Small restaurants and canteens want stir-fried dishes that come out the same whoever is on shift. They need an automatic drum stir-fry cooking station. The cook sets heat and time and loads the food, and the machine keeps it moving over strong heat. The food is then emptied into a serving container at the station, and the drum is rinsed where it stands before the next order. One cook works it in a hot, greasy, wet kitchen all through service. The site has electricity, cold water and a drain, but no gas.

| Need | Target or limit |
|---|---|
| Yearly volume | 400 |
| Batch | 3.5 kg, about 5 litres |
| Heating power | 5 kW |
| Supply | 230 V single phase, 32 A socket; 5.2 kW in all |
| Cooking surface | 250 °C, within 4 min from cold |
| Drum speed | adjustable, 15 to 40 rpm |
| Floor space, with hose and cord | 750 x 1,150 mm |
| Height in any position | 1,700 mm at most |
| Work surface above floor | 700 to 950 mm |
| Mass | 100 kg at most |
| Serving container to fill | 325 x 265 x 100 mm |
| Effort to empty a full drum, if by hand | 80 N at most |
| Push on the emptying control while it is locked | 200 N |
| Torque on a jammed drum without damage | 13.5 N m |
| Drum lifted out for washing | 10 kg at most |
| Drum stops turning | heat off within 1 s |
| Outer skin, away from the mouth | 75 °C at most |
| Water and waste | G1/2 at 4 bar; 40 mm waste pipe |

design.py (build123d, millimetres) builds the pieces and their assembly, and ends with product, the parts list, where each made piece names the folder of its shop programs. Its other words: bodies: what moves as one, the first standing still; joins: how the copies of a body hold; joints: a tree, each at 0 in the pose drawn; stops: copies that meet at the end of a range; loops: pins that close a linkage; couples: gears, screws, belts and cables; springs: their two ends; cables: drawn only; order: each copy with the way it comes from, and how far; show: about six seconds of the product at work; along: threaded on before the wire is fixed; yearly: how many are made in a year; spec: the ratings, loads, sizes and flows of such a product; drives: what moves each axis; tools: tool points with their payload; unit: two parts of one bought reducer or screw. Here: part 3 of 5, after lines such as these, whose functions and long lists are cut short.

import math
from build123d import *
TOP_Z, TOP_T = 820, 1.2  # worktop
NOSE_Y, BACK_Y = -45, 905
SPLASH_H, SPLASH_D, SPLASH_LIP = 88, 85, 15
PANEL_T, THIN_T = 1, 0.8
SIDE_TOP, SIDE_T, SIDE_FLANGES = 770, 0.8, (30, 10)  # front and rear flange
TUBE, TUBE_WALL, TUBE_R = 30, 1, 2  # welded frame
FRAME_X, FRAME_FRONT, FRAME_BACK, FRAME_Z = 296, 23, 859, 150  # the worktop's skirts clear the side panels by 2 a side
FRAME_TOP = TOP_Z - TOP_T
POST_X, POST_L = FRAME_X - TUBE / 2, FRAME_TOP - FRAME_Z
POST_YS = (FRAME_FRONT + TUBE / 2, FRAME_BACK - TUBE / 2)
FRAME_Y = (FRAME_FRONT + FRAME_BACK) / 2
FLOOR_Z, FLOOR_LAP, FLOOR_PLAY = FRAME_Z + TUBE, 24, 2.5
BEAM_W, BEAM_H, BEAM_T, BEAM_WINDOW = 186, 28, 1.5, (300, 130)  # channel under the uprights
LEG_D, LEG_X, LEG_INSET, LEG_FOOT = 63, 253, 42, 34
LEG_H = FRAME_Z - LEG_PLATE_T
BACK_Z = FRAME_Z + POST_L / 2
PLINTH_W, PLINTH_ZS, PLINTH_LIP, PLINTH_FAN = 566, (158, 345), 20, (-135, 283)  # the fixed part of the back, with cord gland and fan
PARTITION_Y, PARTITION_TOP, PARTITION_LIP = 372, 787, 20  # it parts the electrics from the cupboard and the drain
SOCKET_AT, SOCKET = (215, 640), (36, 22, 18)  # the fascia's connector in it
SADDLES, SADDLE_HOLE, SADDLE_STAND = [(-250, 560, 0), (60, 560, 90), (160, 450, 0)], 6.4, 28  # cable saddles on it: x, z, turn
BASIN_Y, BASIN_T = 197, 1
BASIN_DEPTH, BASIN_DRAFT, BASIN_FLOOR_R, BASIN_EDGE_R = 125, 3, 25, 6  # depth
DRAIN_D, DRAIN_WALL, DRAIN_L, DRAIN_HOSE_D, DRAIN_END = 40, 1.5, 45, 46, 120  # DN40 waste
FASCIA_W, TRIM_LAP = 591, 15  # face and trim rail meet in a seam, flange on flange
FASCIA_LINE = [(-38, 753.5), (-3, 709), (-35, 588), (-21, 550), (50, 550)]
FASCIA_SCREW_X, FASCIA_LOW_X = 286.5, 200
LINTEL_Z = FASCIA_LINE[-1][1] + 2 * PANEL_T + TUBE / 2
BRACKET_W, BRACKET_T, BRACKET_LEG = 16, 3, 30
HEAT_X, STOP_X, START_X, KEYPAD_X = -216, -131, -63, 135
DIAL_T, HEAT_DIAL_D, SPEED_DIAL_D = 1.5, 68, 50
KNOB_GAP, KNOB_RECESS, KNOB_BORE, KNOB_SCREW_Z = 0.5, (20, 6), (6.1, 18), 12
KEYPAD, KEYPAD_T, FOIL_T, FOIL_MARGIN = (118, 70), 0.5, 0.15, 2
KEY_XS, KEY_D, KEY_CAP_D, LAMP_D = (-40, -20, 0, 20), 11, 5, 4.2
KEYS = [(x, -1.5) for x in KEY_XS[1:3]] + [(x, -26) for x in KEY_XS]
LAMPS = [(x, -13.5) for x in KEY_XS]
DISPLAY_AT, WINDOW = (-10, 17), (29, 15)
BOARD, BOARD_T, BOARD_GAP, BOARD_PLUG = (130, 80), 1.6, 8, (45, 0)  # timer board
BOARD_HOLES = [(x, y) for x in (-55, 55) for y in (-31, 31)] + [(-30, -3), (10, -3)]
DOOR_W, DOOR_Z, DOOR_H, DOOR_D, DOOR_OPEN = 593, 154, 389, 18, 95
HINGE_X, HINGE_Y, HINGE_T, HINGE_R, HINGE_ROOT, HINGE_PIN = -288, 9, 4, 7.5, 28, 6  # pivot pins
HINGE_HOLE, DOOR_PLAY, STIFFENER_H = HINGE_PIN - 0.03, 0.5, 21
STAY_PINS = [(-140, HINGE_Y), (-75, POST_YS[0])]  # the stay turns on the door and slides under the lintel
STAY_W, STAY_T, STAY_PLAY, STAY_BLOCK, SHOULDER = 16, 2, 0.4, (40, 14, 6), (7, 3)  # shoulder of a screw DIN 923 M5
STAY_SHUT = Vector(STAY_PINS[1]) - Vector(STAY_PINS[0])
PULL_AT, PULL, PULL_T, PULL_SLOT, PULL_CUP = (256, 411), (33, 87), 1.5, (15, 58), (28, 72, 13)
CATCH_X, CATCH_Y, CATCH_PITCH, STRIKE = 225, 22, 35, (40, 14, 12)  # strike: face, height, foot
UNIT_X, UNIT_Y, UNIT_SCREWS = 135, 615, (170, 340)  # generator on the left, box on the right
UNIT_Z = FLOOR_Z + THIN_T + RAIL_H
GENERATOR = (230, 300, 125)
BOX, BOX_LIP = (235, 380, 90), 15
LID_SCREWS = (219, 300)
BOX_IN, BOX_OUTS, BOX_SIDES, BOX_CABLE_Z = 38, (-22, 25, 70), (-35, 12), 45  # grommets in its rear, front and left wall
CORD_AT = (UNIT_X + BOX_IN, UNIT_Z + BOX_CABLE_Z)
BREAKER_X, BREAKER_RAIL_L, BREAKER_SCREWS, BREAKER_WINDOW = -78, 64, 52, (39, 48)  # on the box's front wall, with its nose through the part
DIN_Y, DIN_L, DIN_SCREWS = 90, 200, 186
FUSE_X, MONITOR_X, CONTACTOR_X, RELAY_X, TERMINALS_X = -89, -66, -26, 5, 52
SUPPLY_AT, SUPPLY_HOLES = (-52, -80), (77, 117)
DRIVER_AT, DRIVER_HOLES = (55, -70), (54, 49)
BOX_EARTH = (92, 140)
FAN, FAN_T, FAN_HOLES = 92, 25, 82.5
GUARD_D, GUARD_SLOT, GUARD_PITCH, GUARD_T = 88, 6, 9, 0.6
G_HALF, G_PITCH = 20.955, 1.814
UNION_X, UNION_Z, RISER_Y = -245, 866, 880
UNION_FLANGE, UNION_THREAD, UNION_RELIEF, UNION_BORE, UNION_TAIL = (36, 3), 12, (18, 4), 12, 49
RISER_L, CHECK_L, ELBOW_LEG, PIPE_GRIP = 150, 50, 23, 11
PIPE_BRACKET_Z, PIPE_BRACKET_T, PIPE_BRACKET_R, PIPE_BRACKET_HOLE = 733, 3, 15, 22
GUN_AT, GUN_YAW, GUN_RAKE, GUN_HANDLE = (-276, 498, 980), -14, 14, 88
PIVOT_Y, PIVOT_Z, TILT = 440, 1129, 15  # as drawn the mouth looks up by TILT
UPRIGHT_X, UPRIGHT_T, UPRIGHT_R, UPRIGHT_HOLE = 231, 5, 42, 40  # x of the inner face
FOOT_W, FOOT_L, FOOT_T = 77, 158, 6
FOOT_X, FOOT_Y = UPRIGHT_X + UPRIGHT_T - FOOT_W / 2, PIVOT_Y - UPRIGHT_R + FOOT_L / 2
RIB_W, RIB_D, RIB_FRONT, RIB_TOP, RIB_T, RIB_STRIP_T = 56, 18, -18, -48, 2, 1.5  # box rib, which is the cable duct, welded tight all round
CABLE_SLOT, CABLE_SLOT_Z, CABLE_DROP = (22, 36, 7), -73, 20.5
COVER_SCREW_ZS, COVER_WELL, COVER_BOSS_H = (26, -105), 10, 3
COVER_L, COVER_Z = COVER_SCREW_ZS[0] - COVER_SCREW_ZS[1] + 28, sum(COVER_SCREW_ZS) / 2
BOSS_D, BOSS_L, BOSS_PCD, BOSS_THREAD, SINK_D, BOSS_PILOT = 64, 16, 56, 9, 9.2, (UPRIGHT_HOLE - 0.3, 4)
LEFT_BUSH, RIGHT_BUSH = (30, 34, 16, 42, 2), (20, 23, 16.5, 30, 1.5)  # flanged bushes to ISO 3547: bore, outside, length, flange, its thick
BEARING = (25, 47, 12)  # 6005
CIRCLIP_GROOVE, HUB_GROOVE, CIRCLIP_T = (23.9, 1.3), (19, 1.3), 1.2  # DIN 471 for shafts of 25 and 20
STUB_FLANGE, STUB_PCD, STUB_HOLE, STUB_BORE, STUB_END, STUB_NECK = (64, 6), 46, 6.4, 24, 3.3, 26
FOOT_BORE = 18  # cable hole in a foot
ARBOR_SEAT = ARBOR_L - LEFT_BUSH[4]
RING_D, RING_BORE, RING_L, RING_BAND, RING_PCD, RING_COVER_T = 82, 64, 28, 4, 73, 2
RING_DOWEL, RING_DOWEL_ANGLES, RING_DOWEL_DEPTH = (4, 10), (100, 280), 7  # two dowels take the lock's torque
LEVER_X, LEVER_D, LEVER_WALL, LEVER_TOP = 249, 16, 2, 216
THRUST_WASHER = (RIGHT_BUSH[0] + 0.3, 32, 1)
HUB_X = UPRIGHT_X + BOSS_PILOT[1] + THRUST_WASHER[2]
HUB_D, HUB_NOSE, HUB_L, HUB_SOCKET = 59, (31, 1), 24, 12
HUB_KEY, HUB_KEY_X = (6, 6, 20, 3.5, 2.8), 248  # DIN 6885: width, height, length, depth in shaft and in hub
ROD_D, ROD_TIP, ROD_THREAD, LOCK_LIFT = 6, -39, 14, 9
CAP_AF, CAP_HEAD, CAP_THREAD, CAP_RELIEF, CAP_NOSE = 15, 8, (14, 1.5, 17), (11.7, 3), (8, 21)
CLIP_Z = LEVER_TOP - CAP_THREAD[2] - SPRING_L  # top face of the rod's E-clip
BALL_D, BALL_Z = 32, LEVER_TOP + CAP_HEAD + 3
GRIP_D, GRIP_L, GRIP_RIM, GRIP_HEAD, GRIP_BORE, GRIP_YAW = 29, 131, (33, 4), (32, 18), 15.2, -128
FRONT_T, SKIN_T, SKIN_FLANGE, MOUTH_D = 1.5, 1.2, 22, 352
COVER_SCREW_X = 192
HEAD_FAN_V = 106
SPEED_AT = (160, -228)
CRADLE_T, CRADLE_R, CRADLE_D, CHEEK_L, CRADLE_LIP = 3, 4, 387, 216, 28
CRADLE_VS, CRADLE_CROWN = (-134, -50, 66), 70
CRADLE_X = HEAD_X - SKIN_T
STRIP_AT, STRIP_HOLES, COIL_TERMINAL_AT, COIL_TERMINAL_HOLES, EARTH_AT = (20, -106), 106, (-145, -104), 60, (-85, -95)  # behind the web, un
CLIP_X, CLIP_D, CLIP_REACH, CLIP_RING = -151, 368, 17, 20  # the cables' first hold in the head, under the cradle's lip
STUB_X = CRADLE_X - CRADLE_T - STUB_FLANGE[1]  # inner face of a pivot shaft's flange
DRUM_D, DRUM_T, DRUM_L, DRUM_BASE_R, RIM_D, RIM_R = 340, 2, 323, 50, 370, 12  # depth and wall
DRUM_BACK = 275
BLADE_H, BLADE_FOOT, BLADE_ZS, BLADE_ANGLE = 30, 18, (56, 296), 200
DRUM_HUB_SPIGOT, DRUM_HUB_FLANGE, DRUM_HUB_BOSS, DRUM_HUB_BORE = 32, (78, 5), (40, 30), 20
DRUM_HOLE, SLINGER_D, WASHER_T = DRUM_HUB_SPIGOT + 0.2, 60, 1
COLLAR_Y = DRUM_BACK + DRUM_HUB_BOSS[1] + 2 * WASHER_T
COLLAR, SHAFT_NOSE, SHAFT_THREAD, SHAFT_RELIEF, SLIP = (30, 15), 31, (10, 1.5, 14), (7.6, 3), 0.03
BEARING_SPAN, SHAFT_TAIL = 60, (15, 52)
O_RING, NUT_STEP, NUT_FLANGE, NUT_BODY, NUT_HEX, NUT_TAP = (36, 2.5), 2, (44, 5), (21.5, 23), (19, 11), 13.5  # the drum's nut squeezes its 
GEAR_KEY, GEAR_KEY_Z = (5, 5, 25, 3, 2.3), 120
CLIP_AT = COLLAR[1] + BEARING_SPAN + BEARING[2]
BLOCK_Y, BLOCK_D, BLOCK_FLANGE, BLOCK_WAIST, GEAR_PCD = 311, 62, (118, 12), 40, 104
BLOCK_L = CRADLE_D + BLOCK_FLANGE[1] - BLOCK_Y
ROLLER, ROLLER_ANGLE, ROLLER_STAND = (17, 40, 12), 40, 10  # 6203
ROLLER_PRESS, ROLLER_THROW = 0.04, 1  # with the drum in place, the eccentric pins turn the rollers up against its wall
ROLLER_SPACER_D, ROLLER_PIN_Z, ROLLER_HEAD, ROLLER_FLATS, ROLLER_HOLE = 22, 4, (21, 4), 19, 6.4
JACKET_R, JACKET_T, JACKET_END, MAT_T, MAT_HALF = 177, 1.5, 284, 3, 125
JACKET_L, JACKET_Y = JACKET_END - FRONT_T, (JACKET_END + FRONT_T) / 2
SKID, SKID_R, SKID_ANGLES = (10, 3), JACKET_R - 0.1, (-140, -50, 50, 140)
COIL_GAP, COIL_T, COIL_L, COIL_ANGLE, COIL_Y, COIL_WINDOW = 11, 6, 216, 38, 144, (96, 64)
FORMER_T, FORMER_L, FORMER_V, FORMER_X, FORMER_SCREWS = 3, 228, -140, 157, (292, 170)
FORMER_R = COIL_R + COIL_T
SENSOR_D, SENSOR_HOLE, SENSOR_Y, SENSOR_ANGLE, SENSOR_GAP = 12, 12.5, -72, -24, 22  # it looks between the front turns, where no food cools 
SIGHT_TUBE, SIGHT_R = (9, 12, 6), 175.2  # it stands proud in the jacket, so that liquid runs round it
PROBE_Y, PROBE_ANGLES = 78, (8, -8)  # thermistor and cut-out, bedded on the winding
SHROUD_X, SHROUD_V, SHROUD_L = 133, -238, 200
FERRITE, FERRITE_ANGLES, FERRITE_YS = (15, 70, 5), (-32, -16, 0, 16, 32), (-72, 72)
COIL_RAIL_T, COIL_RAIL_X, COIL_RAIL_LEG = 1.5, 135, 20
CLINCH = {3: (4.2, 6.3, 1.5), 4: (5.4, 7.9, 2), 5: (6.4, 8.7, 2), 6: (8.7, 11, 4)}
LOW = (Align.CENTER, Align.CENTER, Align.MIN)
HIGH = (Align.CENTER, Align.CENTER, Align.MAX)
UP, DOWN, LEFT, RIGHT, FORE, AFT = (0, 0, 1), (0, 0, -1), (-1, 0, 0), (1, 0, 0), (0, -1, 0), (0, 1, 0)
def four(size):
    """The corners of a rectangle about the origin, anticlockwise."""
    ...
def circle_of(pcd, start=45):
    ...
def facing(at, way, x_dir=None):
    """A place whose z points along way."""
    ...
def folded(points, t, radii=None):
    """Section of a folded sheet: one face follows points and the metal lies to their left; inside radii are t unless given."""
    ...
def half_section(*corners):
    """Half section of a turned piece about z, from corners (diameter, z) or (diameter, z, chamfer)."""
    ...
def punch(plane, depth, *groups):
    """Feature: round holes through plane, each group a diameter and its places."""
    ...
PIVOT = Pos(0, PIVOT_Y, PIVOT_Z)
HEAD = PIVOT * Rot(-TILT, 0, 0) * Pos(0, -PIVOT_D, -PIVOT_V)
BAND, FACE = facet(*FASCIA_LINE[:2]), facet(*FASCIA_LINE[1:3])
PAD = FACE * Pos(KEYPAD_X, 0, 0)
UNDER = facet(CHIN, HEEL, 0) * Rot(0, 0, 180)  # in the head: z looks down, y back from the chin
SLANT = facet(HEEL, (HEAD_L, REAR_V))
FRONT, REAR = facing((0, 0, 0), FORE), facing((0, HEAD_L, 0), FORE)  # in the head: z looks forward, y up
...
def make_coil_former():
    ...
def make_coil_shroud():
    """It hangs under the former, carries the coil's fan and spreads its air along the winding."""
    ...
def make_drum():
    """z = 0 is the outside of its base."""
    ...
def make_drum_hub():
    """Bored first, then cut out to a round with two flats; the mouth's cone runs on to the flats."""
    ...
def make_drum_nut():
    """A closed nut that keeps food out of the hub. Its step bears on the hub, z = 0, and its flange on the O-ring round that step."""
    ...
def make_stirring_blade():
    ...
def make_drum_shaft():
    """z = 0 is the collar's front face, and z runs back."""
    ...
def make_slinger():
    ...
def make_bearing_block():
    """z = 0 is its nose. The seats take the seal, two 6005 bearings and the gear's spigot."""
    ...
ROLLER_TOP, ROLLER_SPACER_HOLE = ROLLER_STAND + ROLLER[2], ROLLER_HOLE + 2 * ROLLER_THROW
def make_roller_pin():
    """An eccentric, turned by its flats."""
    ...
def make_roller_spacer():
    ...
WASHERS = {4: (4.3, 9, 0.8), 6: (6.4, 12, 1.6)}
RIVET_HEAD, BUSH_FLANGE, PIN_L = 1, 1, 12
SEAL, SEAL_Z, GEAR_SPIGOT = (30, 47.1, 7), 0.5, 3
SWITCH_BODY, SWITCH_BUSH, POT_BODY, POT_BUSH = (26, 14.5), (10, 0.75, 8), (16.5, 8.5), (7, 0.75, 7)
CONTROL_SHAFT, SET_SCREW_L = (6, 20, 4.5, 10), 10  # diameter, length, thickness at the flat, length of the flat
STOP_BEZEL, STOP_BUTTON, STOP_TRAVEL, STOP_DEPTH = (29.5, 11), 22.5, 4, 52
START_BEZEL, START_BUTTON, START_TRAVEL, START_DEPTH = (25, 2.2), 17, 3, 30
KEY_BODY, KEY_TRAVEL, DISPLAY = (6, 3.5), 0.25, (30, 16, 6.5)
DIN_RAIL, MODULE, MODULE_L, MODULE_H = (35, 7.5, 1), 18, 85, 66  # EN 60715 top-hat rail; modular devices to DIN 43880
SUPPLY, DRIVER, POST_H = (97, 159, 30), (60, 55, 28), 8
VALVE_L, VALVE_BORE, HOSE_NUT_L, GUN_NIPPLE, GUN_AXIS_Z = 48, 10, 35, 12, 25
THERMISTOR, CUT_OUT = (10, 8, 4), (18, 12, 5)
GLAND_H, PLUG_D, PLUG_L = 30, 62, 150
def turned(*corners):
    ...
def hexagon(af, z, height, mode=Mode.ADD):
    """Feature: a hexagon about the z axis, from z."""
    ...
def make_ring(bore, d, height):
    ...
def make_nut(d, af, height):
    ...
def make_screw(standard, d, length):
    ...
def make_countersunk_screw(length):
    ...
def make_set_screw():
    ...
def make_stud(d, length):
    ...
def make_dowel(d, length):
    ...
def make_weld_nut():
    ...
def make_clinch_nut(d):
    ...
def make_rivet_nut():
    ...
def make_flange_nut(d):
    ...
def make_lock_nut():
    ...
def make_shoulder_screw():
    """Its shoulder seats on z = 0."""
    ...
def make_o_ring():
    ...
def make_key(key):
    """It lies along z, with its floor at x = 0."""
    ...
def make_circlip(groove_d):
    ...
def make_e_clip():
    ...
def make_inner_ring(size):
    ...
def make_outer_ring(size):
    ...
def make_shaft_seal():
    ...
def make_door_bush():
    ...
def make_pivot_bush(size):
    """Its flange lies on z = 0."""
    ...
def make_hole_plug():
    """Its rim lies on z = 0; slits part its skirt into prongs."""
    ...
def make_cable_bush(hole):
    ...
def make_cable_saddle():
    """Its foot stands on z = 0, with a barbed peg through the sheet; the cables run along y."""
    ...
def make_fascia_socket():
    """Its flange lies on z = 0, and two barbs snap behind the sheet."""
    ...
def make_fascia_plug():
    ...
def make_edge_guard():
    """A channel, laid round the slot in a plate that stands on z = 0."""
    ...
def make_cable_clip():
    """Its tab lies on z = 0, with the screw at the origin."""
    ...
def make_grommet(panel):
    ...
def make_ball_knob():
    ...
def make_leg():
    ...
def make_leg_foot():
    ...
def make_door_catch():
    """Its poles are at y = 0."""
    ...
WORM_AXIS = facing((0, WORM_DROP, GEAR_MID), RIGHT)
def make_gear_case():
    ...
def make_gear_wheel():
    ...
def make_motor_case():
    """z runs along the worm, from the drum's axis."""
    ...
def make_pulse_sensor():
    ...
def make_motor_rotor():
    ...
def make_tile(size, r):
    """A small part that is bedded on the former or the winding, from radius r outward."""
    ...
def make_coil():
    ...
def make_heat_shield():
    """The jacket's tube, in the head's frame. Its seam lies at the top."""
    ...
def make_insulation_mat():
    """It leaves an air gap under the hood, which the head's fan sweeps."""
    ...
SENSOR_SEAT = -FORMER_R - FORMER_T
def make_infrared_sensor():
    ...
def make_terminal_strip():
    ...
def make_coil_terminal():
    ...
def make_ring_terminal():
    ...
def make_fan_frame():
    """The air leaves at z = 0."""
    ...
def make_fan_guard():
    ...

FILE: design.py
def make_fan_rotor():
    with BuildPart() as rotor:
        revolve(half_section((4.1, 3.4), (37, 3.4), (37, FAN_T - 1, 1.5), (0, FAN_T - 1), (0, 15.2), (4.1, 15.2)), Axis.Z)
        with Locations(*[Rot(0, 0, 360 / 7 * k) * Pos(27, 0, 13.5) * Rot(50, 0, 0) for k in range(7)]):
            Box(28, 22, 1.2)
    return rotor.part


# Controls
def control_body(body, bush):
    (d, depth), (bush_d, _, length), bore = body, bush, CONTROL_SHAFT[0] + 0.1
    return turned((0, -depth), (d, -depth, 0.8), (d, 0), (bush_d, 0), (bush_d, length), (bore, length), (bore, -2), (0, -2))


def make_heat_switch():
    with BuildPart() as switch:
        add(control_body(SWITCH_BODY, SWITCH_BUSH))
        with Locations((-10.5, 0, 0)):
            Cylinder(1.4, 1.8, align=LOW)
        with Locations((0, 0, -SWITCH_BODY[1])):
            with PolarLocations(10.75, 12):
                Box(0.5, 1.2, 3.8, align=HIGH)
    return switch.part


def make_speed_pot():
    with BuildPart() as pot:
        add(control_body(POT_BODY, POT_BUSH))
        with Locations((-7.8, 0, 0.5)):
            Box(0.9, 2.4, 2)
        with Locations((0, 0, -3)):
            Box(14, 17.5, 1.4, align=(Align.CENTER, Align.MIN, Align.CENTER))
    return pot.part


def make_control_shaft():
    d, length, flat, flat_l = CONTROL_SHAFT
    with BuildPart() as shaft:
        revolve(half_section((0, -1.9), (d, -1.9), (d, length, 0.5), (0, length)), Axis.Z)
        with Locations((0, d / 2 - flat, length)):
            Box(d, d, flat_l, align=(Align.CENTER, Align.MAX, Align.MAX), mode=Mode.SUBTRACT)
    return shaft.part


def make_stop_barrel():
    (d, h), well = STOP_BEZEL, STOP_BUTTON + 0.3
    return turned((0, -18), (22, -18, 0.5), (22, -16), (21.2, -16), (21.2, -14), (22, -14), (22, 0), (d, 0), (d, h, 2.2), (well, h), (well, 1), (0, 1))


def make_stop_contact():
    with BuildPart() as block:
        with Locations((0, 0, -14)):
            Box(30, 40, 10, align=HIGH)
        revolve(half_section((0, -14), (21.2, -14), (21.2, -16), (22.1, -16), (22.1, -18), (0, -18)), Axis.Z, mode=Mode.SUBTRACT)
        with Locations((-10, 0, -24)):
            Box(9.6, 38, STOP_DEPTH - 24, align=HIGH)
    return block.part


def make_start_body():
    (d, h), well = START_BEZEL, START_BUTTON + 0.2
    with BuildPart() as body:
        revolve(half_section((0, -START_DEPTH), (20, -START_DEPTH), (20, -16), (22, -16), (22, 0), (d, 0), (d, h, 0.8), (well, h), (well, -0.3 - START_TRAVEL), (0, -0.3 - START_TRAVEL)), Axis.Z)
        with Locations((0, 0, -START_DEPTH)):
            with GridLocations(5.5, 0, 3, 1):
                Box(0.5, 2.8, 7, align=HIGH)
    return body.part


def make_button(d, low, high):
    return turned((0, low), (d, low), (d, high, 0.5), (0, high))


def make_key_switch():
    with BuildPart() as switch:
        Box(KEY_BODY[0], KEY_BODY[0], KEY_BODY[1], align=LOW)
        Box(9, 5.2, 0.3, align=LOW)
        with Locations((0, 0, 2)):
            Cylinder(1.8, 2, align=LOW, mode=Mode.SUBTRACT)
    return switch.part


def make_key_cap():
    return turned((0, 2 + KEY_TRAVEL), (3.5, 2 + KEY_TRAVEL), (3.5, 5), (KEY_CAP_D, 5), (KEY_CAP_D, BOARD_GAP, 0.6), (0, BOARD_GAP))


def make_light_pipe():
    return turned((0, -6), (4, -6, 0.3), (4, 0), (0, 0))


def make_display():
    with BuildPart() as display:
        Box(*DISPLAY, align=LOW)
    return display.part


# Switchgear
def make_din_rail(length, screws):
    w, h, t = DIN_RAIL
    with BuildPart() as rail:
        extrude(Plane.YZ * folded([(-w / 2, h - t), (-13.5, h - t), (-13.5, 0), (13.5, 0), (13.5, h - t), (w / 2, h - t)], t, [0.5] * 4), length / 2, both=True)
        punch(Plane.XY, t, (4.5, [(s * screws / 2, 0) for s in (-1, 1)]))
    return rail.part


def make_din_device(modules, pitch=MODULE, length=MODULE_L, height=MODULE_H):
    """z = 0 is the top of the rail, under whose lips its two catches snap."""
    lip, t, shoulder = DIN_RAIL[0] / 2, DIN_RAIL[2], 2 * height / 3
    side = [(lip + 0.1, 0), (lip + 0.1, -t), (lip - 0.5, -t), (lip + 0.6, -4), (length / 2, -4), (length / 2, shoulder), (22.5, shoulder), (22.5, height)]
    with BuildPart() as device:
        with BuildSketch(Plane.YZ):
            Polygon(*side, *[(-y, z) for y, z in side[::-1]], align=None)
        extrude(amount=modules * pitch / 2, both=True)
        with Locations((0, 0, shoulder)):  # clamp screws
            with GridLocations(pitch, length - 16, modules, 2):
                Cylinder(3, 10, mode=Mode.SUBTRACT)
    return device.part


def make_breaker():
    with BuildPart() as breaker:
        add(make_din_device(2))
        with Locations((0, -6, MODULE_H)):  # toggle
            Box(30, 6, 8, align=LOW)
        with Locations((9, 13, MODULE_H)):  # test button
            Box(9, 6, 2, align=LOW)
    return breaker.part


def make_power_supply():
    w, l, h = SUPPLY
    with BuildPart() as supply:
        Box(w, l, h, align=LOW)
        with Locations((0, l / 2, h)):  # the step that holds the terminals
            Box(w, 34, 26, mode=Mode.SUBTRACT)
        with Locations((12, l / 2 - 8.5, 0)):
            with GridLocations(9.5, 0, 8, 1):
                Box(1.5, 17, h - 5, align=LOW)
        with Locations((0, -8.5, h)):
            with GridLocations(12, 0, 7, 1):
                Box(5, l - 40, 2, mode=Mode.SUBTRACT)
        with Locations(*four(SUPPLY_HOLES)):
            Cylinder(3 / 2, 3, align=LOW, mode=Mode.SUBTRACT)
    return supply.part


def make_speed_controller():
    w, l, h = DRIVER
    with BuildPart() as driver:
        Box(w, l, BOARD_T, align=LOW)
        with Locations((0, 9 - l / 2)):  # terminals
            Box(40, 18, 12, align=LOW)
        with Locations((0, l / 2 - 11)):  # heat sink
            Box(40, 3, h, align=LOW)
        with Locations((0, l / 2 - 6)):
            with GridLocations(6.4, 0, 7, 1):
                Box(1.5, 10, h, align=LOW)
        with Locations((-13, 2), (-2, 2)):
            Cylinder(5, 24, align=LOW)
        with Locations((20, 2)):  # socket for the knob's wires
            Box(6, 10, 9, align=LOW)
        punch(Plane.XY, BOARD_T, (3.2, four(DRIVER_HOLES)))
    return driver.part


def make_generator():
    w, l, h = GENERATOR
    with BuildPart() as generator:
        Box(w, l, h, align=LOW)
        Box(w, UNIT_SCREWS[1] + 20, 2, align=LOW)
        with Locations((0, -l / 2, h / 2), (0, l / 2, h / 2)):  # air passes from end to end
            with GridLocations(14, 0, 11, 1):
                Box(7, 6, h - 45, mode=Mode.SUBTRACT)
        punch(Plane.XY, 2, (5.5, four(UNIT_SCREWS)))
    return generator.part


def make_gland():
    with BuildPart() as gland:
        revolve(half_section((17, -9), (25, -9, 0.7), (25, 0), (29, 0), (29, GLAND_H, 4), (14, GLAND_H), (14, 8), (17, 8)), Axis.Z)
        hexagon(30, 0, 19)
        Cylinder(7, 2 * GLAND_H, mode=Mode.SUBTRACT)
    return gland.part


def make_plug():
    """The cord enters at z = 0."""
    return turned((0, 0), (30, 0, 2), (34, 25), (52, 55), (52, PLUG_L - 52), (PLUG_D, PLUG_L - 50), (PLUG_D, PLUG_L - 44), (57, PLUG_L - 44), (57, PLUG_L), (52, PLUG_L), (52, PLUG_L - 40), (0, PLUG_L - 40))


# Water
def make_elbow():
    """Its sockets look along +z and +y."""
    with BuildPart() as elbow:
        Sphere(13)
        with Locations(Location(), facing((0, 0, 0), AFT)):
            Cylinder(13.5, ELBOW_LEG, align=LOW)
        Sphere(7, mode=Mode.SUBTRACT)
        for way in (UP, AFT):
            add(facing((0, 0, 0), way) * turned((0, 0), (13, 0), (13, ELBOW_LEG - 12.5), (G_HALF, ELBOW_LEG - 12.5), (G_HALF, ELBOW_LEG), (0, ELBOW_LEG)), mode=Mode.SUBTRACT)
    return elbow.part


def make_riser():
    return turned((15, 0), (G_HALF, 0, 1), (G_HALF, RISER_L, 1), (15, RISER_L))


def make_check_valve():
    with BuildPart() as valve:
        Cylinder(12.4, CHECK_L, align=LOW)
        hexagon(25, 0, 12)
        hexagon(25, CHECK_L - 12, 12)
        revolve(half_section((0, 0), (G_HALF, 0), (G_HALF, 12), (13, 12), (13, CHECK_L - 12), (G_HALF, CHECK_L - 12), (G_HALF, CHECK_L), (0, CHECK_L)), Axis.Z, mode=Mode.SUBTRACT)
    return valve.part


def make_valve_body():
    """The male end is up, the stem points to -x."""
    end = VALVE_L / 2
    with BuildPart() as body:
        revolve(half_section((0, -end), (24, -end), (24, end - PIPE_GRIP), (G_HALF, end - PIPE_GRIP), (G_HALF, end, 1.2), (0, end)), Axis.Z)
        hexagon(25, -end, 13)
        hexagon(25, end - PIPE_GRIP - 5, 5)
        with Locations(facing((0, 0, 0), LEFT)):
            Cylinder(5, 18.5, align=LOW)
            Cylinder(2.55, 20, align=LOW, mode=Mode.SUBTRACT)
        Sphere(7.55, mode=Mode.SUBTRACT)
        revolve(half_section((0, -end), (G_HALF, -end), (G_HALF, PIPE_GRIP - end), (VALVE_BORE, PIPE_GRIP - end), (VALVE_BORE, end), (0, end)), Axis.Z, mode=Mode.SUBTRACT)
    return body.part


def make_valve_handle():
    with BuildPart() as handle:
        Sphere(7.5)
        with Locations(facing((0, 0, 0), LEFT)):
            Cylinder(2.5, 20, align=LOW)
        Cylinder(VALVE_BORE / 2, VALVE_L, mode=Mode.SUBTRACT)
        with BuildSketch(Plane.YZ.offset(-19)):
            Circle(5)
            SlotOverall(26, 5.5, rotation=90)
        extrude(amount=-11)
    return handle.part


def make_hose_clip():
    with BuildPart() as clip:
        add(make_ring(DRAIN_HOSE_D, DRAIN_HOSE_D + 1.4, 12))
        with Locations(facing((0, -DRAIN_HOSE_D / 2 - 5.3, 6), RIGHT)):
            Cylinder(5, 22)
    return clip.part


def make_hose_nut():
    """Its mouth is z = 0; the hose leaves along +z."""
    with BuildPart() as nut:
        hexagon(24, 0, 15)
        revolve(half_section((0, 15), (22, 15), (19, 19), (17, 19), (17, HOSE_NUT_L, 1), (0, HOSE_NUT_L)), Axis.Z)
        revolve(half_section((0, 0), (G_HALF, 0), (G_HALF, PIPE_GRIP), (9, PIPE_GRIP), (9, HOSE_NUT_L), (0, HOSE_NUT_L)), Axis.Z, mode=Mode.SUBTRACT)
    return nut.part


GUN_INLET = Pos(0, 0, GUN_AXIS_Z) * Rot(90 + GUN_RAKE, 0, 0)
TRIGGER_PIVOT, TRIGGER_TURN = Pos(0, 0, 57) * Rot(0, 90, 0), 5


def make_spray_gun():
    """It hangs by its collar, z = 0; the handle points to -y."""
    with BuildPart() as gun:
        revolve(half_section((0, -34), (20, -34, 2), (20, 0), (36, 0, 1), (36, 6, 1), (28, 6), (28, 50, 5), (6, 50), (6, 55), (0, 55)), Axis.Z)
        with Locations(TRIGGER_PIVOT):
            Cylinder(5, 8)
        add(GUN_INLET * turned((0, 0), (26, 0), (32, 35), (32, GUN_HANDLE, 3), (G_HALF, GUN_HANDLE), (G_HALF, GUN_HANDLE + GUN_NIPPLE, 1), (0, GUN_HANDLE + GUN_NIPPLE)))
        with Locations(GUN_INLET):
            Cylinder(4.5, GUN_HANDLE + GUN_NIPPLE, align=LOW, mode=Mode.SUBTRACT)
    return gun.part


def make_gun_trigger():
    with BuildPart() as trigger:
        with BuildSketch(Plane.YZ):
            with BuildLine():
                spine = ThreePointArc((4, 60), (-50, 54), (-100, 31))
            SlotArc(spine, 9)
        extrude(amount=10, both=True)
        fillet(trigger.faces().filter_by(Plane.YZ).edges(), 3.5)
        with Locations(TRIGGER_PIVOT):
            Cylinder(5.05, 8.1, mode=Mode.SUBTRACT)
    return trigger.part


# ---- Where the copies sit
SIDES, FLIP = (-1, 1), Rot(180, 0, 0)
RAIL_ZS = (FRAME_Z + TUBE / 2, FRAME_TOP - TUBE / 2)
LEGS = [(s * LEG_X, y) for y in (FRAME_FRONT + LEG_INSET, FRAME_BACK - LEG_INSET) for s in SIDES]
RAIL_YS = [UNIT_Y + s * UNIT_SCREWS[1] / 2 for s in SIDES]
BACK = facing((0, FRAME_BACK + RIVET_HEAD + THIN_T, BACK_Z), FORE)  # outer face of the back panel; z looks in
PLINTH = facing((0, FRAME_BACK + TOP_T, 0), FORE)
GLAND = PLINTH * Pos(*CORD_AT) * FLIP
PARTITION_SOCKET = facing((SOCKET_AT[0], PARTITION_Y, SOCKET_AT[1]), FORE)
COIL = HEAD * Pos(0, COIL_Y, 0)
FAN_SEATS = [(PLINTH * Pos(*PLINTH_FAN, TOP_T), TOP_T), (HEAD * REAR * Pos(0, HEAD_FAN_V, PANEL_T), PANEL_T), (COIL * facing((0, 0, SHROUD_V - PANEL_T), DOWN), PANEL_T)]  # each with its sheet
FANS = [FAN_SEATS[0][0], FAN_SEATS[1][0] * Pos(0, 0, FAN_T) * FLIP, FAN_SEATS[2][0]]  # the cabinet's blows out; the head's and the coil's blow room air in
FAN_SCREWS = four((FAN_HOLES, FAN_HOLES))

PLUG = facing((-20, BACK_Y + 55, PLUG_D / 2), LEFT)
GEN, EBOX = Pos(-UNIT_X, UNIT_Y, UNIT_Z), Pos(UNIT_X, UNIT_Y, UNIT_Z)
DIN = EBOX * Pos(0, DIN_Y, PANEL_T + DIN_RAIL[1])
BOX_FRONT = EBOX * facing((0, -BOX[1] / 2, 0), FORE)
BREAKER = BOX_FRONT * Pos(BREAKER_X, BOX_CABLE_Z)
SPIGOT_Z = TOP_Z - BASIN_DEPTH - BASIN_T
HINGE, DOOR_TOP = Pos(HINGE_X, HINGE_Y, 0), DOOR_Z + DOOR_H
HINGE_ZS = (DOOR_Z - BUSH_FLANGE - HINGE_T, DOOR_TOP + BUSH_FLANGE + DOOR_PLAY)
STAY = facing((*STAY_PINS[0], DOOR_TOP + STAY_PLAY / 2), UP, STAY_SHUT)
STAY_BLOCKS = [Pos(*pin, z - STAY_BLOCK[2]) for pin, z in zip(STAY_PINS, (DOOR_TOP - PANEL_T, LINTEL_Z - TUBE / 2))]
HEAT, STOP, START = (FACE * Pos(x, 0, 0) for x in (HEAT_X, STOP_X, START_X))
SPEED = HEAD * FRONT * Pos(*SPEED_AT)
KNOB = Pos(0, 0, DIAL_T + KNOB_GAP)
KNOB_SCREW = KNOB * facing((0, CONTROL_SHAFT[0] / 2 - CONTROL_SHAFT[2] - SET_SCREW_L, KNOB_SCREW_Z), FORE)
PCB = PAD * Pos(0, 0, -BOARD_GAP)
UNION = facing((UNION_X, BACK_Y - SPLASH_D, UNION_Z), FORE)
RISER_Z = UNION_Z - ELBOW_LEG + PIPE_GRIP - RISER_L
CHECK_Z = RISER_Z + PIPE_GRIP - CHECK_L
VALVE = Pos(UNION_X, RISER_Y, CHECK_Z + PIPE_GRIP - VALVE_L / 2)
GUN = Pos(*GUN_AT) * Rot(0, 0, GUN_YAW)
HOSE_NUTS = [UNION * Pos(0, 0, UNION_FLANGE[1] + UNION_RELIEF[1] + UNION_THREAD - PIPE_GRIP), GUN * GUN_INLET * Pos(0, 0, GUN_HANDLE + GUN_NIPPLE - PIPE_GRIP)]
LEVER = PIVOT * Pos(LEVER_X, 0, 0)
DRUM = HEAD * facing((0, DRUM_BACK, 0), FORE)
SHAFT, BLOCK, GEAR = (HEAD * facing((0, y, 0), AFT) for y in (COLLAR_Y, BLOCK_Y, BLOCK_Y + BLOCK_L))
WEB_FACE = HEAD * WEB * Pos(0, 0, CRADLE_T)
CLIP = HEAD * facing((CLIP_X, CLIP_D, CRADLE_VS[0]), DOWN, LEFT)
ROLLER_PLACES = [HEAD * FRONT * seat for seat in ROLLER_SEATS]
PROBES = [COIL * Pos(0, PROBE_Y, 0) * Rot(0, a, 0) for a in PROBE_ANGLES]
HEAD_VENT = HEAD * UNDER * Pos(0, 0, -FRONT_T)
COVER_SCREWS = [HEAD * REAR * Pos(x, y) * FLIP for x, y in SIDE_SCREWS + HOOD_SCREWS] + [HEAD * SLANT * Pos(s * COVER_SCREW_X, 0) for s in SIDES]
FORMER_PLACES = [COIL * Pos(x, y, FORMER_V) for x, y in four(FORMER_SCREWS)]
STUD_PLACES = [HEAD * facing((s * CRADLE_X, y, z), (-s, 0, 0)) for s in SIDES for y, z in STUB_STUDS]
EARTHS = [(EBOX * Pos(*BOX_EARTH) * Rot(0, 0, 135), PANEL_T), (Pos(0, RAIL_YS[1], UNIT_Z - PANEL_T) * Rot(0, 0, 90), PANEL_T),
          (HEAD * facing((EARTH_AT[0], CRADLE_D - CRADLE_T, EARTH_AT[1]), AFT, DOWN), CRADLE_T)]  # each stud's far face and its sheet


def on_axis(x, way=RIGHT):
    """A place on the tilt axis; y is up."""
    return PIVOT * facing((x, 0, 0), way, AFT if way == RIGHT else FORE)


def rib(side, y):
    return PIVOT * facing((side * UPRIGHT_X, y, 0), (0, -side, 0), (side, 0, 0))


BOSSES = [on_axis(-UPRIGHT_X), on_axis(UPRIGHT_X, LEFT) * Rot(0, 0, 45)]
RING, COVER = on_axis(UPRIGHT_X + UPRIGHT_T), on_axis(-UPRIGHT_X - UPRIGHT_T, LEFT)

if __name__ == "__main__":
    assembly = Compound(children=[
        *[Pos(s * POST_X, POST_YS[0], BACK_Z) * make_front_post() for s in SIDES],  # Front post
        *[Pos(s * POST_X, POST_YS[1], BACK_Z) * make_rear_post() for s in SIDES],  # Rear post
        *[facing((s * POST_X, FRAME_Y, z), AFT) * make_side_rail() for z in RAIL_ZS for s in SIDES],  # Side rail
        *[facing((0, POST_YS[1], z), RIGHT) * make_cross_rail() for z in RAIL_ZS],  # Cross rail
        facing((0, POST_YS[0], LINTEL_Z), RIGHT, FORE) * make_lintel(),  # Lintel-1
        facing((0, POST_YS[0], RAIL_ZS[0]), RIGHT) * make_sill(),  # Sill-1
        Pos(0, FOOT_Y, FRAME_TOP) * make_foot_beam(),  # Foot beam-1
        *[Pos(x, y, LEG_H) * make_leg_plate() for x, y in LEGS],  # Leg plate
        *[Pos(x, y, FRAME_Z) * make_weld_nut() for x, y in LEGS],  # Weld nut
        *[Pos(x, y, 0) * make_leg() for x, y in LEGS],  # Leg
        *[Pos(x, y, 0) * make_leg_foot() for x, y in LEGS],  # Leg foot
        Pos(0, FRAME_Y, FLOOR_Z) * make_floor(),  # Floor-1
        *[Pos(s * (FRAME_X + SIDE_T), FRAME_Y, (FRAME_Z + SIDE_TOP) / 2) * Rot(0, 90 + 90 * s, 0) * make_side_panel() for s in SIDES],  # Side panel
        BACK * make_back_panel(),  # Back panel-1
        PLINTH * make_back_plinth(),  # Back plinth-1
        Pos(0, PARTITION_Y, 0) * make_partition(),  # Partition-1
        *[facing((x, PARTITION_Y + THIN_T, z), AFT) * Rot(0, 0, a) * make_cable_saddle() for x, z, a in SADDLES],  # Cable saddle
        PARTITION_SOCKET * make_fascia_socket(),  # Fascia socket-1
        PARTITION_SOCKET * make_fascia_plug(),  # Fascia plug-1
        *[facing((x, FRAME_BACK, BACK_Z + z), AFT) * make_rivet_nut() for x, z in BACK_SCREWS],  # Post rivet nut
        *[BACK * Pos(x, z) * FLIP * make_screw("ISO7380", 4, 12) for x, z in BACK_SCREWS],  # Back screw
        Pos(0, 0, TOP_Z) * make_worktop(),  # Worktop-1
        Pos(0, BACK_Y - SPLASH_D / 2, TOP_Z) * make_backsplash(),  # Backsplash-1
        Pos(0, BASIN_Y, TOP_Z) * make_basin(),  # Basin-1
        Pos(0, BASIN_Y, SPIGOT_Z) * make_drain_spigot(),  # Drain spigot-1
        Pos(0, BASIN_Y, TOP_Z - BASIN_DEPTH) * make_basin_rack(),  # Basin rack-1
        Pos(0, BASIN_Y, DRAIN_END) * make_ring(DRAIN_D - 0.4, DRAIN_HOSE_D, SPIGOT_Z - 10 - DRAIN_END),  # Drain hose-1
        Pos(0, BASIN_Y, SPIGOT_Z - DRAIN_L + 10) * make_hose_clip(),  # Hose clip-1
        # Fascia and controls
        Location() * make_fascia(),  # Fascia-1
        Location() * make_trim_rail(),  # Trim rail-1
        *[facing((s * (FASCIA_W + PANEL_T) / 2 - PANEL_T / 2, 0, 0), RIGHT) * make_fascia_cap() for s in SIDES],  # Fascia cap
        *[Pos(s * FASCIA_SCREW_X, 0, 0) * make_fascia_bracket() for s in SIDES],  # Fascia bracket
        *[BAND * Pos(s * FASCIA_SCREW_X, 0, -PANEL_T - BRACKET_T) * FLIP * make_clinch_nut(4) for s in SIDES],  # Bracket nut
        *[BAND * Pos(s * FASCIA_SCREW_X, 0) * make_screw("ISO7380", 4, 8) for s in SIDES],  # Band screw
        *[facing((s * FASCIA_LOW_X, POST_YS[0], LINTEL_Z - TUBE / 2), DOWN) * make_rivet_nut() for s in SIDES],  # Lintel rivet nut
        *[facing((s * FASCIA_LOW_X, POST_YS[0], FASCIA_LINE[-1][1]), DOWN) * make_screw("ISO7380", 4, 12) for s in SIDES],  # Fascia screw
        HEAT * make_heat_dial(),  # Heat dial-1
        HEAT * Pos(0, 0, -PANEL_T) * make_heat_switch(),  # Heat switch-1
        HEAT * Pos(0, 0, -PANEL_T) * make_control_shaft(),  # Heat switch shaft-1
        HEAT * Pos(0, 0, DIAL_T) * make_nut(SWITCH_BUSH[0], 14, 2.5),  # Heat switch nut-1
        HEAT * KNOB * make_heat_knob(),  # Heat knob-1
        *[place * KNOB_SCREW * make_set_screw() for place in (HEAT, SPEED)],  # Knob screw
        STOP * make_stop_barrel(),  # Stop barrel-1
        STOP * make_button(STOP_BUTTON, 1 + STOP_TRAVEL, STOP_BEZEL[1]),  # Stop button-1
        STOP * Pos(0, 0, -PANEL_T) * FLIP * make_nut(22, 25, 5),  # Stop nut-1
        STOP * make_stop_contact(),  # Stop contact-1
        START * make_start_body(),  # Start body-1
        START * make_button(START_BUTTON, -0.3, START_BEZEL[1] + 0.3),  # Start button-1
        START * Pos(0, 0, -PANEL_T) * FLIP * make_nut(22, 25, 3),  # Start nut-1
        PAD * make_keypad_foil(),  # Keypad foil-1
        PAD * Pos(0, 0, FOIL_T) * make_keypad_face(),  # Keypad face-1
        *[PAD * Pos(x, y) * make_light_pipe() for x, y in LAMPS],  # Light pipe
        *[PAD * Pos(x, y) * FLIP * make_ring(3, CLINCH[3][0], BOARD_GAP) for x, y in BOARD_HOLES],  # Board standoff
        PCB * Pos(0, 0, -BOARD_T) * make_timer_board(),  # Timer board-1
        *[PCB * Pos(x, y, -BOARD_T) * FLIP * make_screw("ISO7045", 3, 6) for x, y in BOARD_HOLES],  # Board screw
        *[PCB * Pos(x, y) * make_key_switch() for x, y in KEYS],  # Key switch
        *[PCB * Pos(x, y) * make_key_cap() for x, y in KEYS],  # Key cap
        PCB * Pos(*DISPLAY_AT) * make_display(),  # Display-1
        # Door
        Pos(0, 0, DOOR_Z + DOOR_H / 2) * make_door(),  # Door-1
        facing((PULL_AT[0], 0, PULL_AT[1]), FORE) * make_pull_plate(),  # Pull plate-1
        facing((PULL_AT[0], PANEL_T + PULL_CUP[2], PULL_AT[1]), FORE) * make_pull_cup(),  # Pull cup-1
        Pos(CATCH_X, PANEL_T, FLOOR_Z + STRIKE[1] / 2) * make_door_strike(),  # Door strike-1
        Pos(0, 0, DOOR_TOP) * make_door_stiffener(),  # Door stiffener-1
        *[HINGE * facing((0, 0, z), way) * make_door_bush() for z, way in ((DOOR_Z, DOWN), (DOOR_TOP, UP))],  # Door bush
        *[HINGE * Pos(0, 0, z) * make_hinge_plate() for z in HINGE_ZS],  # Hinge plate
        *[HINGE * Pos(0, 0, z) * make_dowel(HINGE_PIN, PIN_L) for z in (HINGE_ZS[0], HINGE_ZS[1] + HINGE_T - PIN_L)],  # Hinge pin
        *[place * make_stay_block() for place in STAY_BLOCKS],  # Stay block
        STAY * make_door_stay(),  # Door stay-1
        *[place * make_shoulder_screw() for place in (Pos(*STAY_PINS[0], DOOR_TOP), STAY_BLOCKS[1] * FLIP)],  # Stay screw
        Pos(CATCH_X, CATCH_Y, FLOOR_Z) * make_door_catch(),  # Door catch-1
        *[Pos(x, y, FLOOR_Z + 3) * make_screw("ISO7045", 2.9, 9.5) for x, y in CATCH_SCREWS],  # Catch screw
        # Electrics in the cabinet
        *[Pos(0, y, FLOOR_Z + THIN_T) * make_equipment_rail() for y in RAIL_YS],  # Equipment rail
        *[Pos(x, y, UNIT_Z - PANEL_T) * FLIP * make_clinch_nut(5) for y in RAIL_YS for x in RAIL_NUT_XS],  # Rail nut
        GEN * make_generator(),  # Induction generator-1
        *[GEN * Pos(x, y, 2) * make_screw("ISO7380", 5, 8) for x, y in four(UNIT_SCREWS)],  # Generator screw
        EBOX * make_electrical_box(),  # Electrical box-1
        *[EBOX * Pos(x, y, PANEL_T) * make_screw("ISO7380", 5, 8) for x, y in four(UNIT_SCREWS)],  # Box screw
        EBOX * Pos(0, 0, BOX[2]) * make_box_lid(),  # Box lid-1
        *[EBOX * Pos(x, y, BOX[2] - PANEL_T) * FLIP * make_clinch_nut(4) for x, y in four(LID_SCREWS)],  # Lid nut
        *[EBOX * Pos(x, y, BOX[2] + THIN_T) * make_screw("ISO7380", 4, 6) for x, y in four(LID_SCREWS)],  # Lid screw
        *[EBOX * facing((x, s * BOX[1] / 2, BOX_CABLE_Z), (0, s, 0)) * make_grommet(PANEL_T) for x, s in [*[(x, -1) for x in BOX_OUTS], (BOX_IN, 1)]],  # Box grommet
        *[EBOX * facing((-BOX[0] / 2, y, BOX_CABLE_Z), LEFT) * make_grommet(PANEL_T) for y in BOX_SIDES],  # Side grommet
        EBOX * Pos(0, DIN_Y, PANEL_T) * make_din_rail(DIN_L, DIN_SCREWS),  # DIN rail-1
        *[EBOX * Pos(x, y) * FLIP * make_clinch_nut(4) for x, y in DIN_HOLES],  # DIN rail nut
        *[EBOX * Pos(x, y, PANEL_T + DIN_RAIL[2]) * make_screw("ISO7380", 4, 6) for x, y in DIN_HOLES],  # DIN rail screw
        DIN * Pos(FUSE_X, 0) * make_din_device(1, pitch=8, height=54),  # Supply fuse-1
        BREAKER * make_din_rail(BREAKER_RAIL_L, BREAKER_SCREWS),  # Breaker rail-1
        *[BOX_FRONT * Pos(x, z, -PANEL_T) * FLIP * make_clinch_nut(4) for x, z in BREAKER_HOLES],  # Breaker rail nut
        *[BOX_FRONT * Pos(x, z, DIN_RAIL[2]) * make_screw("ISO7380", 4, 6) for x, z in BREAKER_HOLES],  # Breaker rail screw
        BREAKER * Pos(0, 0, DIN_RAIL[1]) * make_breaker(),  # Breaker-1
        DIN * Pos(MONITOR_X, 0) * make_din_device(1),  # Rotation monitor-1
        DIN * Pos(CONTACTOR_X, 0) * make_din_device(2),  # Contactor-1
        DIN * Pos(RELAY_X, 0) * make_din_device(1),  # Motor relay-1
        DIN * Pos(TERMINALS_X, 0) * make_din_device(3, height=60),  # Terminal block-1
        EBOX * Pos(*SUPPLY_AT, PANEL_T) * make_power_supply(),  # Power supply-1
        *[EBOX * Pos(x, y) * FLIP * make_screw("ISO7045", 3, 3) for x, y in SUPPLY_SCREWS],  # Supply screw
        EBOX * Pos(*DRIVER_AT, POST_H) * make_speed_controller(),  # Speed controller-1
        *[EBOX * Pos(x, y) * make_ring(3, CLINCH[3][0], POST_H) for x, y in DRIVER_SCREWS],  # Controller standoff
        *[EBOX * Pos(x, y, POST_H + BOARD_T) * make_screw("ISO7045", 3, 6) for x, y in DRIVER_SCREWS],  # Controller screw
        *[place * make_stud(5, 12) for place, t in EARTHS],  # Earth stud
        *[place * Pos(0, 0, t) * make_ring_terminal() for place, t in EARTHS],  # Earth terminal
        *[place * Pos(0, 0, t + 1) * make_flange_nut(5) for place, t in EARTHS],  # Earth nut
        *[place * make_fan_frame() for place in FANS],  # Fan frame
        *[place * make_fan_rotor() for place in FANS],  # Fan rotor
        *[place * Pos(x, y, -t) * FLIP * make_screw("ISO7380", 4, 35) for place, t in FAN_SEATS for x, y in FAN_SCREWS],  # Fan screw
        FANS[0] * Pos(0, 0, FAN_T) * make_fan_guard(),  # Fan guard-1
        *[place * Pos(x, y, FAN_T + t) * make_lock_nut() for (place, _), t in zip(FAN_SEATS, (GUARD_T, 0, 0)) for x, y in FAN_SCREWS],  # Fan nut
        GLAND * make_gland(),  # Cable gland-1
        GLAND * Pos(0, 0, -TOP_T) * FLIP * make_nut(25, 32, 6),  # Gland nut-1
        PLUG * make_plug(),  # Mains plug-1
        # Water
        UNION * make_water_union(),  # Water union-1
        facing((UNION_X, RISER_Y, UNION_Z), FORE, LEFT) * make_elbow(),  # Elbow-1
        Pos(UNION_X, RISER_Y, RISER_Z) * make_riser(),  # Riser-1
        Pos(UNION_X, RISER_Y, PIPE_BRACKET_Z) * make_pipe_bracket(),  # Pipe bracket-1
        Pos(UNION_X, RISER_Y, CHECK_Z) * make_check_valve(),  # Check valve-1
        VALVE * make_valve_body(),  # Inlet valve-1
        VALVE * make_valve_handle(),  # Inlet valve handle-1
        *[place * make_hose_nut() for place in HOSE_NUTS],  # Hose nut
        GUN * make_spray_gun(),  # Spray gun-1
        GUN * make_gun_trigger(),  # Gun trigger-1
        Pos(*GUN_AT) * make_gun_holder(),  # Gun holder-1
        # Uprights and tilt lock
        on_axis(-UPRIGHT_X) * make_left_upright(),  # Left upright-1
        on_axis(UPRIGHT_X) * make_right_upright(),  # Right upright-1
        *[Pos(s * FOOT_X, FOOT_Y, TOP_Z + FOOT_T / 2) * Rot(0, 90 - 90 * s, 0) * make_upright_foot() for s in SIDES],  # Upright foot
        *[rib(s, y) * make_rib_cheek() for s in SIDES for y in (RIB_FRONT + RIB_T / 2, RIB_FRONT + RIB_W - RIB_T / 2)],  # Rib cheek
        *[rib(s, RIB_FRONT + RIB_W / 2) * make_rib_strip() for s in SIDES],  # Rib strip
        *[facing((x, y, FRAME_TOP - BEAM_T), DOWN) * make_ring(*WASHERS[6]) for x, y in FOOT_SCREWS],  # Foot washer
        *[facing((x, y, FRAME_TOP - BEAM_T - WASHERS[6][2]), DOWN) * make_screw("ISO4762", 6, 25) for x, y in FOOT_SCREWS],  # Foot screw
        BOSSES[0] * make_left_pivot_boss(),  # Left pivot boss-1
        BOSSES[1] * make_right_pivot_boss(),  # Right pivot boss-1
        *[place * Pos(x, y, -UPRIGHT_T) * FLIP * make_countersunk_screw(12) for place in BOSSES for x, y in circle_of(BOSS_PCD)],  # Boss screw
        BOSSES[0] * Pos(0, 0, ARBOR_SEAT) * make_pivot_bush(LEFT_BUSH),  # Left pivot bush-1
        BOSSES[1] * Pos(0, 0, BOSS_L) * make_pivot_bush(RIGHT_BUSH),  # Right pivot bush-1
        on_axis(UPRIGHT_X + BOSS_PILOT[1]) * make_ring(*THRUST_WASHER),  # Thrust washer-1
        on_axis(-UPRIGHT_X) * make_balance_spring(),  # Balance spring-1
        on_axis(-STUB_X, LEFT) * make_left_pivot_shaft(),  # Left pivot shaft-1
        on_axis(STUB_X) * make_right_pivot_shaft(),  # Right pivot shaft-1
        *[place * make_cable_bush(STUB_BORE) for place in (on_axis(-STUB_X), on_axis(-UPRIGHT_X - STUB_END, LEFT))],  # Pivot grommet
        facing((-DUCT_X, PIVOT_Y, FRAME_TOP - BEAM_T), DOWN) * make_cable_bush(FOOT_BORE),  # Cable bush-1
        on_axis(HUB_X + HUB_L) * make_circlip(HUB_GROOVE[0]),  # Pivot circlip-1
        COVER * Pos(0, CABLE_SLOT_Z, -UPRIGHT_T) * make_edge_guard(),  # Edge guard-1
        COVER * Pos(0, COVER_Z) * make_cover_gasket(),  # Cover gasket-1
        COVER * make_cable_cover(),  # Cable cover-1
        *[COVER * Pos(0, z, COVER_BOSS_H) * make_ring(*WASHERS[4]) for z in COVER_SCREW_ZS],  # Sealing washer
        *[COVER * Pos(0, z, COVER_BOSS_H + WASHERS[4][2]) * make_screw("ISO7380", 4, 8) for z in COVER_SCREW_ZS],  # Cable cover screw
        RING * make_lock_ring(),  # Lock ring-1
        RING * Pos(0, 0, RING_L) * make_lock_cover(),  # Lock cover-1
        RING * Pos(0, 0, RING_L + RING_COVER_T) * make_hole_plug(),  # Cover plug-1
        *[RING * Pos(x, y, -UPRIGHT_T) * make_dowel(*RING_DOWEL) for x, y in RING_DOWELS],  # Ring dowel
        *[RING * Pos(x, y, RING_L + RING_COVER_T) * make_screw("ISO7380", 4, 35) for x, y in RING_SCREWS],  # Lock ring screw
        on_axis(HUB_KEY_X) * Pos(RIGHT_BUSH[0] / 2 - HUB_KEY[3], 0) * make_key(HUB_KEY),  # Lever key-1
        on_axis(HUB_X) * make_lever_hub(),  # Lever hub-1
        LEVER * make_lever_tube(),  # Lever tube-1
        LEVER * Pos(0, 0, LEVER_TOP) * Rot(0, 0, GRIP_YAW) * make_grip(),  # Grip-1
        LEVER * Pos(0, 0, LEVER_TOP) * make_lever_cap(),  # Lever cap-1
        LEVER * make_lock_rod(),  # Lock rod-1
        LEVER * Pos(0, 0, CLIP_Z - 0.7) * make_e_clip(),  # Rod clip-1
        LEVER * Pos(0, 0, CLIP_Z) * make_lock_spring(),  # Lock spring-1
        LEVER * Pos(0, 0, LEVER_TOP + CAP_HEAD) * make_nut(ROD_D, 10, 3),  # Ball nut-1
        LEVER * Pos(0, 0, BALL_Z) * make_ball_knob(),  # Ball knob-1
        # Head
        HEAD * make_cradle(),  # Cradle-1
        *[place * make_stud(6, 16) for place in STUD_PLACES],  # Pivot stud
        *[place * Pos(0, 0, CRADLE_X - STUB_X) * make_flange_nut(6) for place in STUD_PLACES],  # Pivot nut
        HEAD * make_front_plate(),  # Front plate-1
        HEAD * make_left_side(),  # Left side-1
        HEAD * make_right_side(),  # Right side-1
        HEAD * make_hood(),  # Hood-1
        HEAD * REAR * Pos(0, 0, PANEL_T) * make_hood_rib(),  # Hood rib-1
        HEAD_VENT * make_vent_panel(),  # Vent panel-1
        *[HEAD_VENT * Pos(x, y, -SKIN_T) * FLIP * make_clinch_nut(4) for x, y in VENT_SCREWS],  # Vent nut
        *[HEAD_VENT * Pos(x, y, PANEL_T) * make_screw("ISO7380", 4, 6) for x, y in VENT_SCREWS],  # Vent screw
        HEAD * make_rear_cover(),  # Rear cover-1
        *[place * Pos(0, 0, -PANEL_T - SKIN_T) * FLIP * make_clinch_nut(4) for place in COVER_SCREWS],  # Cover nut
        *[place * make_screw("ISO7380", 4, 6) for place in COVER_SCREWS],  # Cover screw
        CLIP * make_cable_clip(),  # Cable clip-1
        CLIP * Pos(0, 0, 2) * make_screw("ISO7380", 4, 6),  # Clip screw-1
        HEAD * WEB * Pos(*STRIP_AT) * FLIP * make_terminal_strip(),  # Terminal strip-1
        HEAD * WEB * Pos(*COIL_TERMINAL_AT) * FLIP * make_coil_terminal(),  # Coil terminal-1
        *[HEAD * WEB * Pos(x, y, -3) * FLIP * make_screw("ISO7045", 3, 8) for x, y in STRIP_SCREWS],  # Strip screw
        SPEED * make_speed_dial(),  # Speed dial-1
        SPEED * Pos(0, 0, -FRONT_T) * make_speed_pot(),  # Speed pot-1
        SPEED * Pos(0, 0, -FRONT_T) * make_control_shaft(),  # Speed pot shaft-1
        SPEED * Pos(0, 0, DIAL_T) * make_nut(POT_BUSH[0], 10, 2.5),  # Speed pot nut-1
        SPEED * KNOB * make_speed_knob(),  # Speed knob-1
        *[place * make_roller_spacer() for place in ROLLER_PLACES],  # Roller spacer
        *[place * make_roller_pin() for place in ROLLER_PLACES],  # Roller pin

        *[place * Pos(0, 0, ROLLER_STAND) * make_inner_ring(ROLLER) for place in ROLLER_PLACES],  # Roller inner ring
        *[place * Pos(0, 0, ROLLER_STAND) * make_outer_ring(ROLLER) for place in ROLLER_PLACES],  # Roller outer ring
        *[place * Pos(ROLLER_THROW, 0, -FRONT_T) * FLIP * make_clinch_nut(6) for place in ROLLER_PLACES],  # Roller nut
        *[place * Pos(ROLLER_THROW, 0, ROLLER_TOP + ROLLER_HEAD[1]) * make_screw("ISO7380", 6, 35) for place in ROLLER_PLACES],  # Roller screw
        # Jacket
        HEAD * facing((0, JACKET_END + PANEL_T, 0), FORE) * make_jacket_wall(),  # Jacket wall-1
        *[HEAD * Rot(0, a, 0) * Pos(0, JACKET_Y, -SKID_R) * make_skid() for a in SKID_ANGLES],  # Skid
        HEAD * make_heat_shield(),  # Heat shield-1
        HEAD * make_insulation_mat(),  # Insulation mat-1
        COIL * SENSOR * Pos(0, 0, -SIGHT_R - SIGHT_TUBE[2]) * make_ring(*SIGHT_TUBE),  # Sight tube-1
        # Coil
        *[COIL * Pos(0, 0, FORMER_V + COIL_RAIL_T) * Rot(0, 0, 90 - 90 * s) * make_coil_rail() for s in SIDES],  # Coil rail
        *[place * Pos(0, 0, COIL_RAIL_T) * make_clinch_nut(4) for place in FORMER_PLACES],  # Former nut
        *[place * Pos(0, 0, -FORMER_T - PANEL_T) * FLIP * make_screw("ISO7380", 4, 10) for place in FORMER_PLACES],  # Former screw
        COIL * make_coil_former(),  # Coil former-1
        COIL * make_coil(),  # Induction coil-1
        COIL * make_coil_shroud(),  # Coil shroud-1
        *[COIL * Pos(0, y, 0) * Rot(0, a, 0) * make_tile(FERRITE, FORMER_R + FORMER_T) for y in FERRITE_YS for a in FERRITE_ANGLES],  # Ferrite bar
        PROBES[0] * make_tile(THERMISTOR, FORMER_R),  # Coil thermistor-1
        PROBES[1] * make_tile(CUT_OUT, FORMER_R),  # Thermal cut-out-1
        COIL * SENSOR * Pos(0, 0, SENSOR_SEAT) * make_infrared_sensor(),  # Infrared sensor-1
        COIL * SENSOR * Pos(0, 0, SENSOR_SEAT + FORMER_T + 0.2) * make_nut(SENSOR_D, 17, 4),  # Sensor nut-1
        # Drum and its drive
        DRUM * make_drum(),  # Drum-1
        DRUM * make_drum_hub(),  # Drum hub-1
        DRUM * Rot(0, 0, BLADE_ANGLE) * make_stirring_blade(),  # Stirring blade-1
        DRUM * Pos(0, 0, DRUM_T + NUT_STEP / 2) * make_o_ring(),  # Drum seal-1
        DRUM * Pos(0, 0, DRUM_T) * make_drum_nut(),  # Drum nut-1
        SHAFT * make_drum_shaft(),  # Drum shaft-1
        SHAFT * Pos(0, 0, -WASHER_T) * make_slinger(),  # Slinger-1
        SHAFT * Pos(0, 0, -2 * WASHER_T) * make_ring(DRUM_HUB_BORE + 0.3, DRUM_HUB_BOSS[0], WASHER_T),  # Mica washer-1
        SHAFT * Pos(SHAFT_TAIL[0] / 2 - GEAR_KEY[3], 0, GEAR_KEY_Z) * make_key(GEAR_KEY),  # Gear key-1
        SHAFT * Pos(0, 0, CLIP_AT) * make_circlip(CIRCLIP_GROOVE[0]),  # Drum circlip-1
        *[SHAFT * Pos(0, 0, COLLAR[1] + z) * make_inner_ring(BEARING) for z in (0, BEARING_SPAN)],  # Drum bearing inner ring
        *[SHAFT * Pos(0, 0, COLLAR[1] + z) * make_outer_ring(BEARING) for z in (0, BEARING_SPAN)],  # Drum bearing outer ring
        BLOCK * make_bearing_block(),  # Bearing block-1
        BLOCK * Pos(0, 0, SEAL_Z) * make_shaft_seal(),  # Shaft seal-1
        *[WEB_FACE * Pos(x, y) * make_screw("ISO4762", 6, 14) for x, y in BLOCK_SCREWS],  # Block screw
        GEAR * make_gear_case(),  # Gear case-1
        GEAR * make_gear_wheel(),  # Worm wheel-1
        GEAR * WORM_AXIS * make_motor_case(),  # Motor case-1
        GEAR * WORM_AXIS * make_motor_rotor(),  # Motor rotor-1
        GEAR * WORM_AXIS * make_pulse_sensor(),  # Pulse sensor-1
        *[WEB_FACE * Pos(x, y) * make_screw("ISO4762", 6, 25) for x, y in circle_of(GEAR_PCD)],  # Gear screw
    ])


# ---- The product
STEEL, BRUSHED, POLISHED = "stainless steel 304", "brushed stainless steel", "polished stainless steel"
COUNTS = {
    2: "Front post, Rear post, Cross rail, Side panel, Fascia cap, Fascia bracket, Bracket nut, Band screw, Lintel rivet nut, Fascia screw, Knob screw, Door bush, Hinge plate, Hinge pin, Stay block, Stay screw, Catch screw, "
       "Equipment rail, DIN rail nut, DIN rail screw, Breaker rail nut, Breaker rail screw, Side grommet, Hose nut, Upright foot, Rib strip, Pivot grommet, Ring dowel, "
       "Cable cover screw, Roller spacer, Roller pin, Roller inner ring, Roller outer ring, Roller nut, Roller screw, Coil rail, Drum bearing inner ring, Drum bearing outer ring, Sealing washer",
    3: "Earth stud, Earth terminal, Earth nut, Lock ring screw, Cable saddle, Fan frame, Fan rotor",
    4: "Side rail, Leg plate, Weld nut, Leg, Leg foot, Light pipe, Generator screw, Box screw, Lid nut, Lid screw, Box grommet, Supply screw, Controller standoff, Controller screw, Rib cheek, "
       "Former nut, Former screw, Block screw, Gear screw, Strip screw, Skid",
    6: "Post rivet nut, Back screw, Board standoff, Board screw, Key switch, Key cap, Vent nut, Vent screw",
    8: "Rail nut, Foot washer, Foot screw, Boss screw, Pivot stud, Pivot nut",
    9: "Cover nut, Cover screw",
    10: "Ferrite bar",
    12: "Fan screw, Fan nut"}
COUNT = {name: n for n, names in COUNTS.items() for name in names.split(", ")}


def every(names):
    """The copies of a list such as "Leg, Fan nut-1-4, Cover nut-5": all, a run, or one."""
    copies = []
    for entry in names.split(", "):
        name, numbers = entry, []
        while name.rpartition("-")[2].isdigit():
            name, _, n = name.rpartition("-")
            numbers.insert(0, int(n))
        first, last = (numbers[0], numbers[-1]) if numbers else (1, COUNT.get(name, 1))
        copies += [f"{name}-{k}" for k in range(first, last + 1)]
    return copies
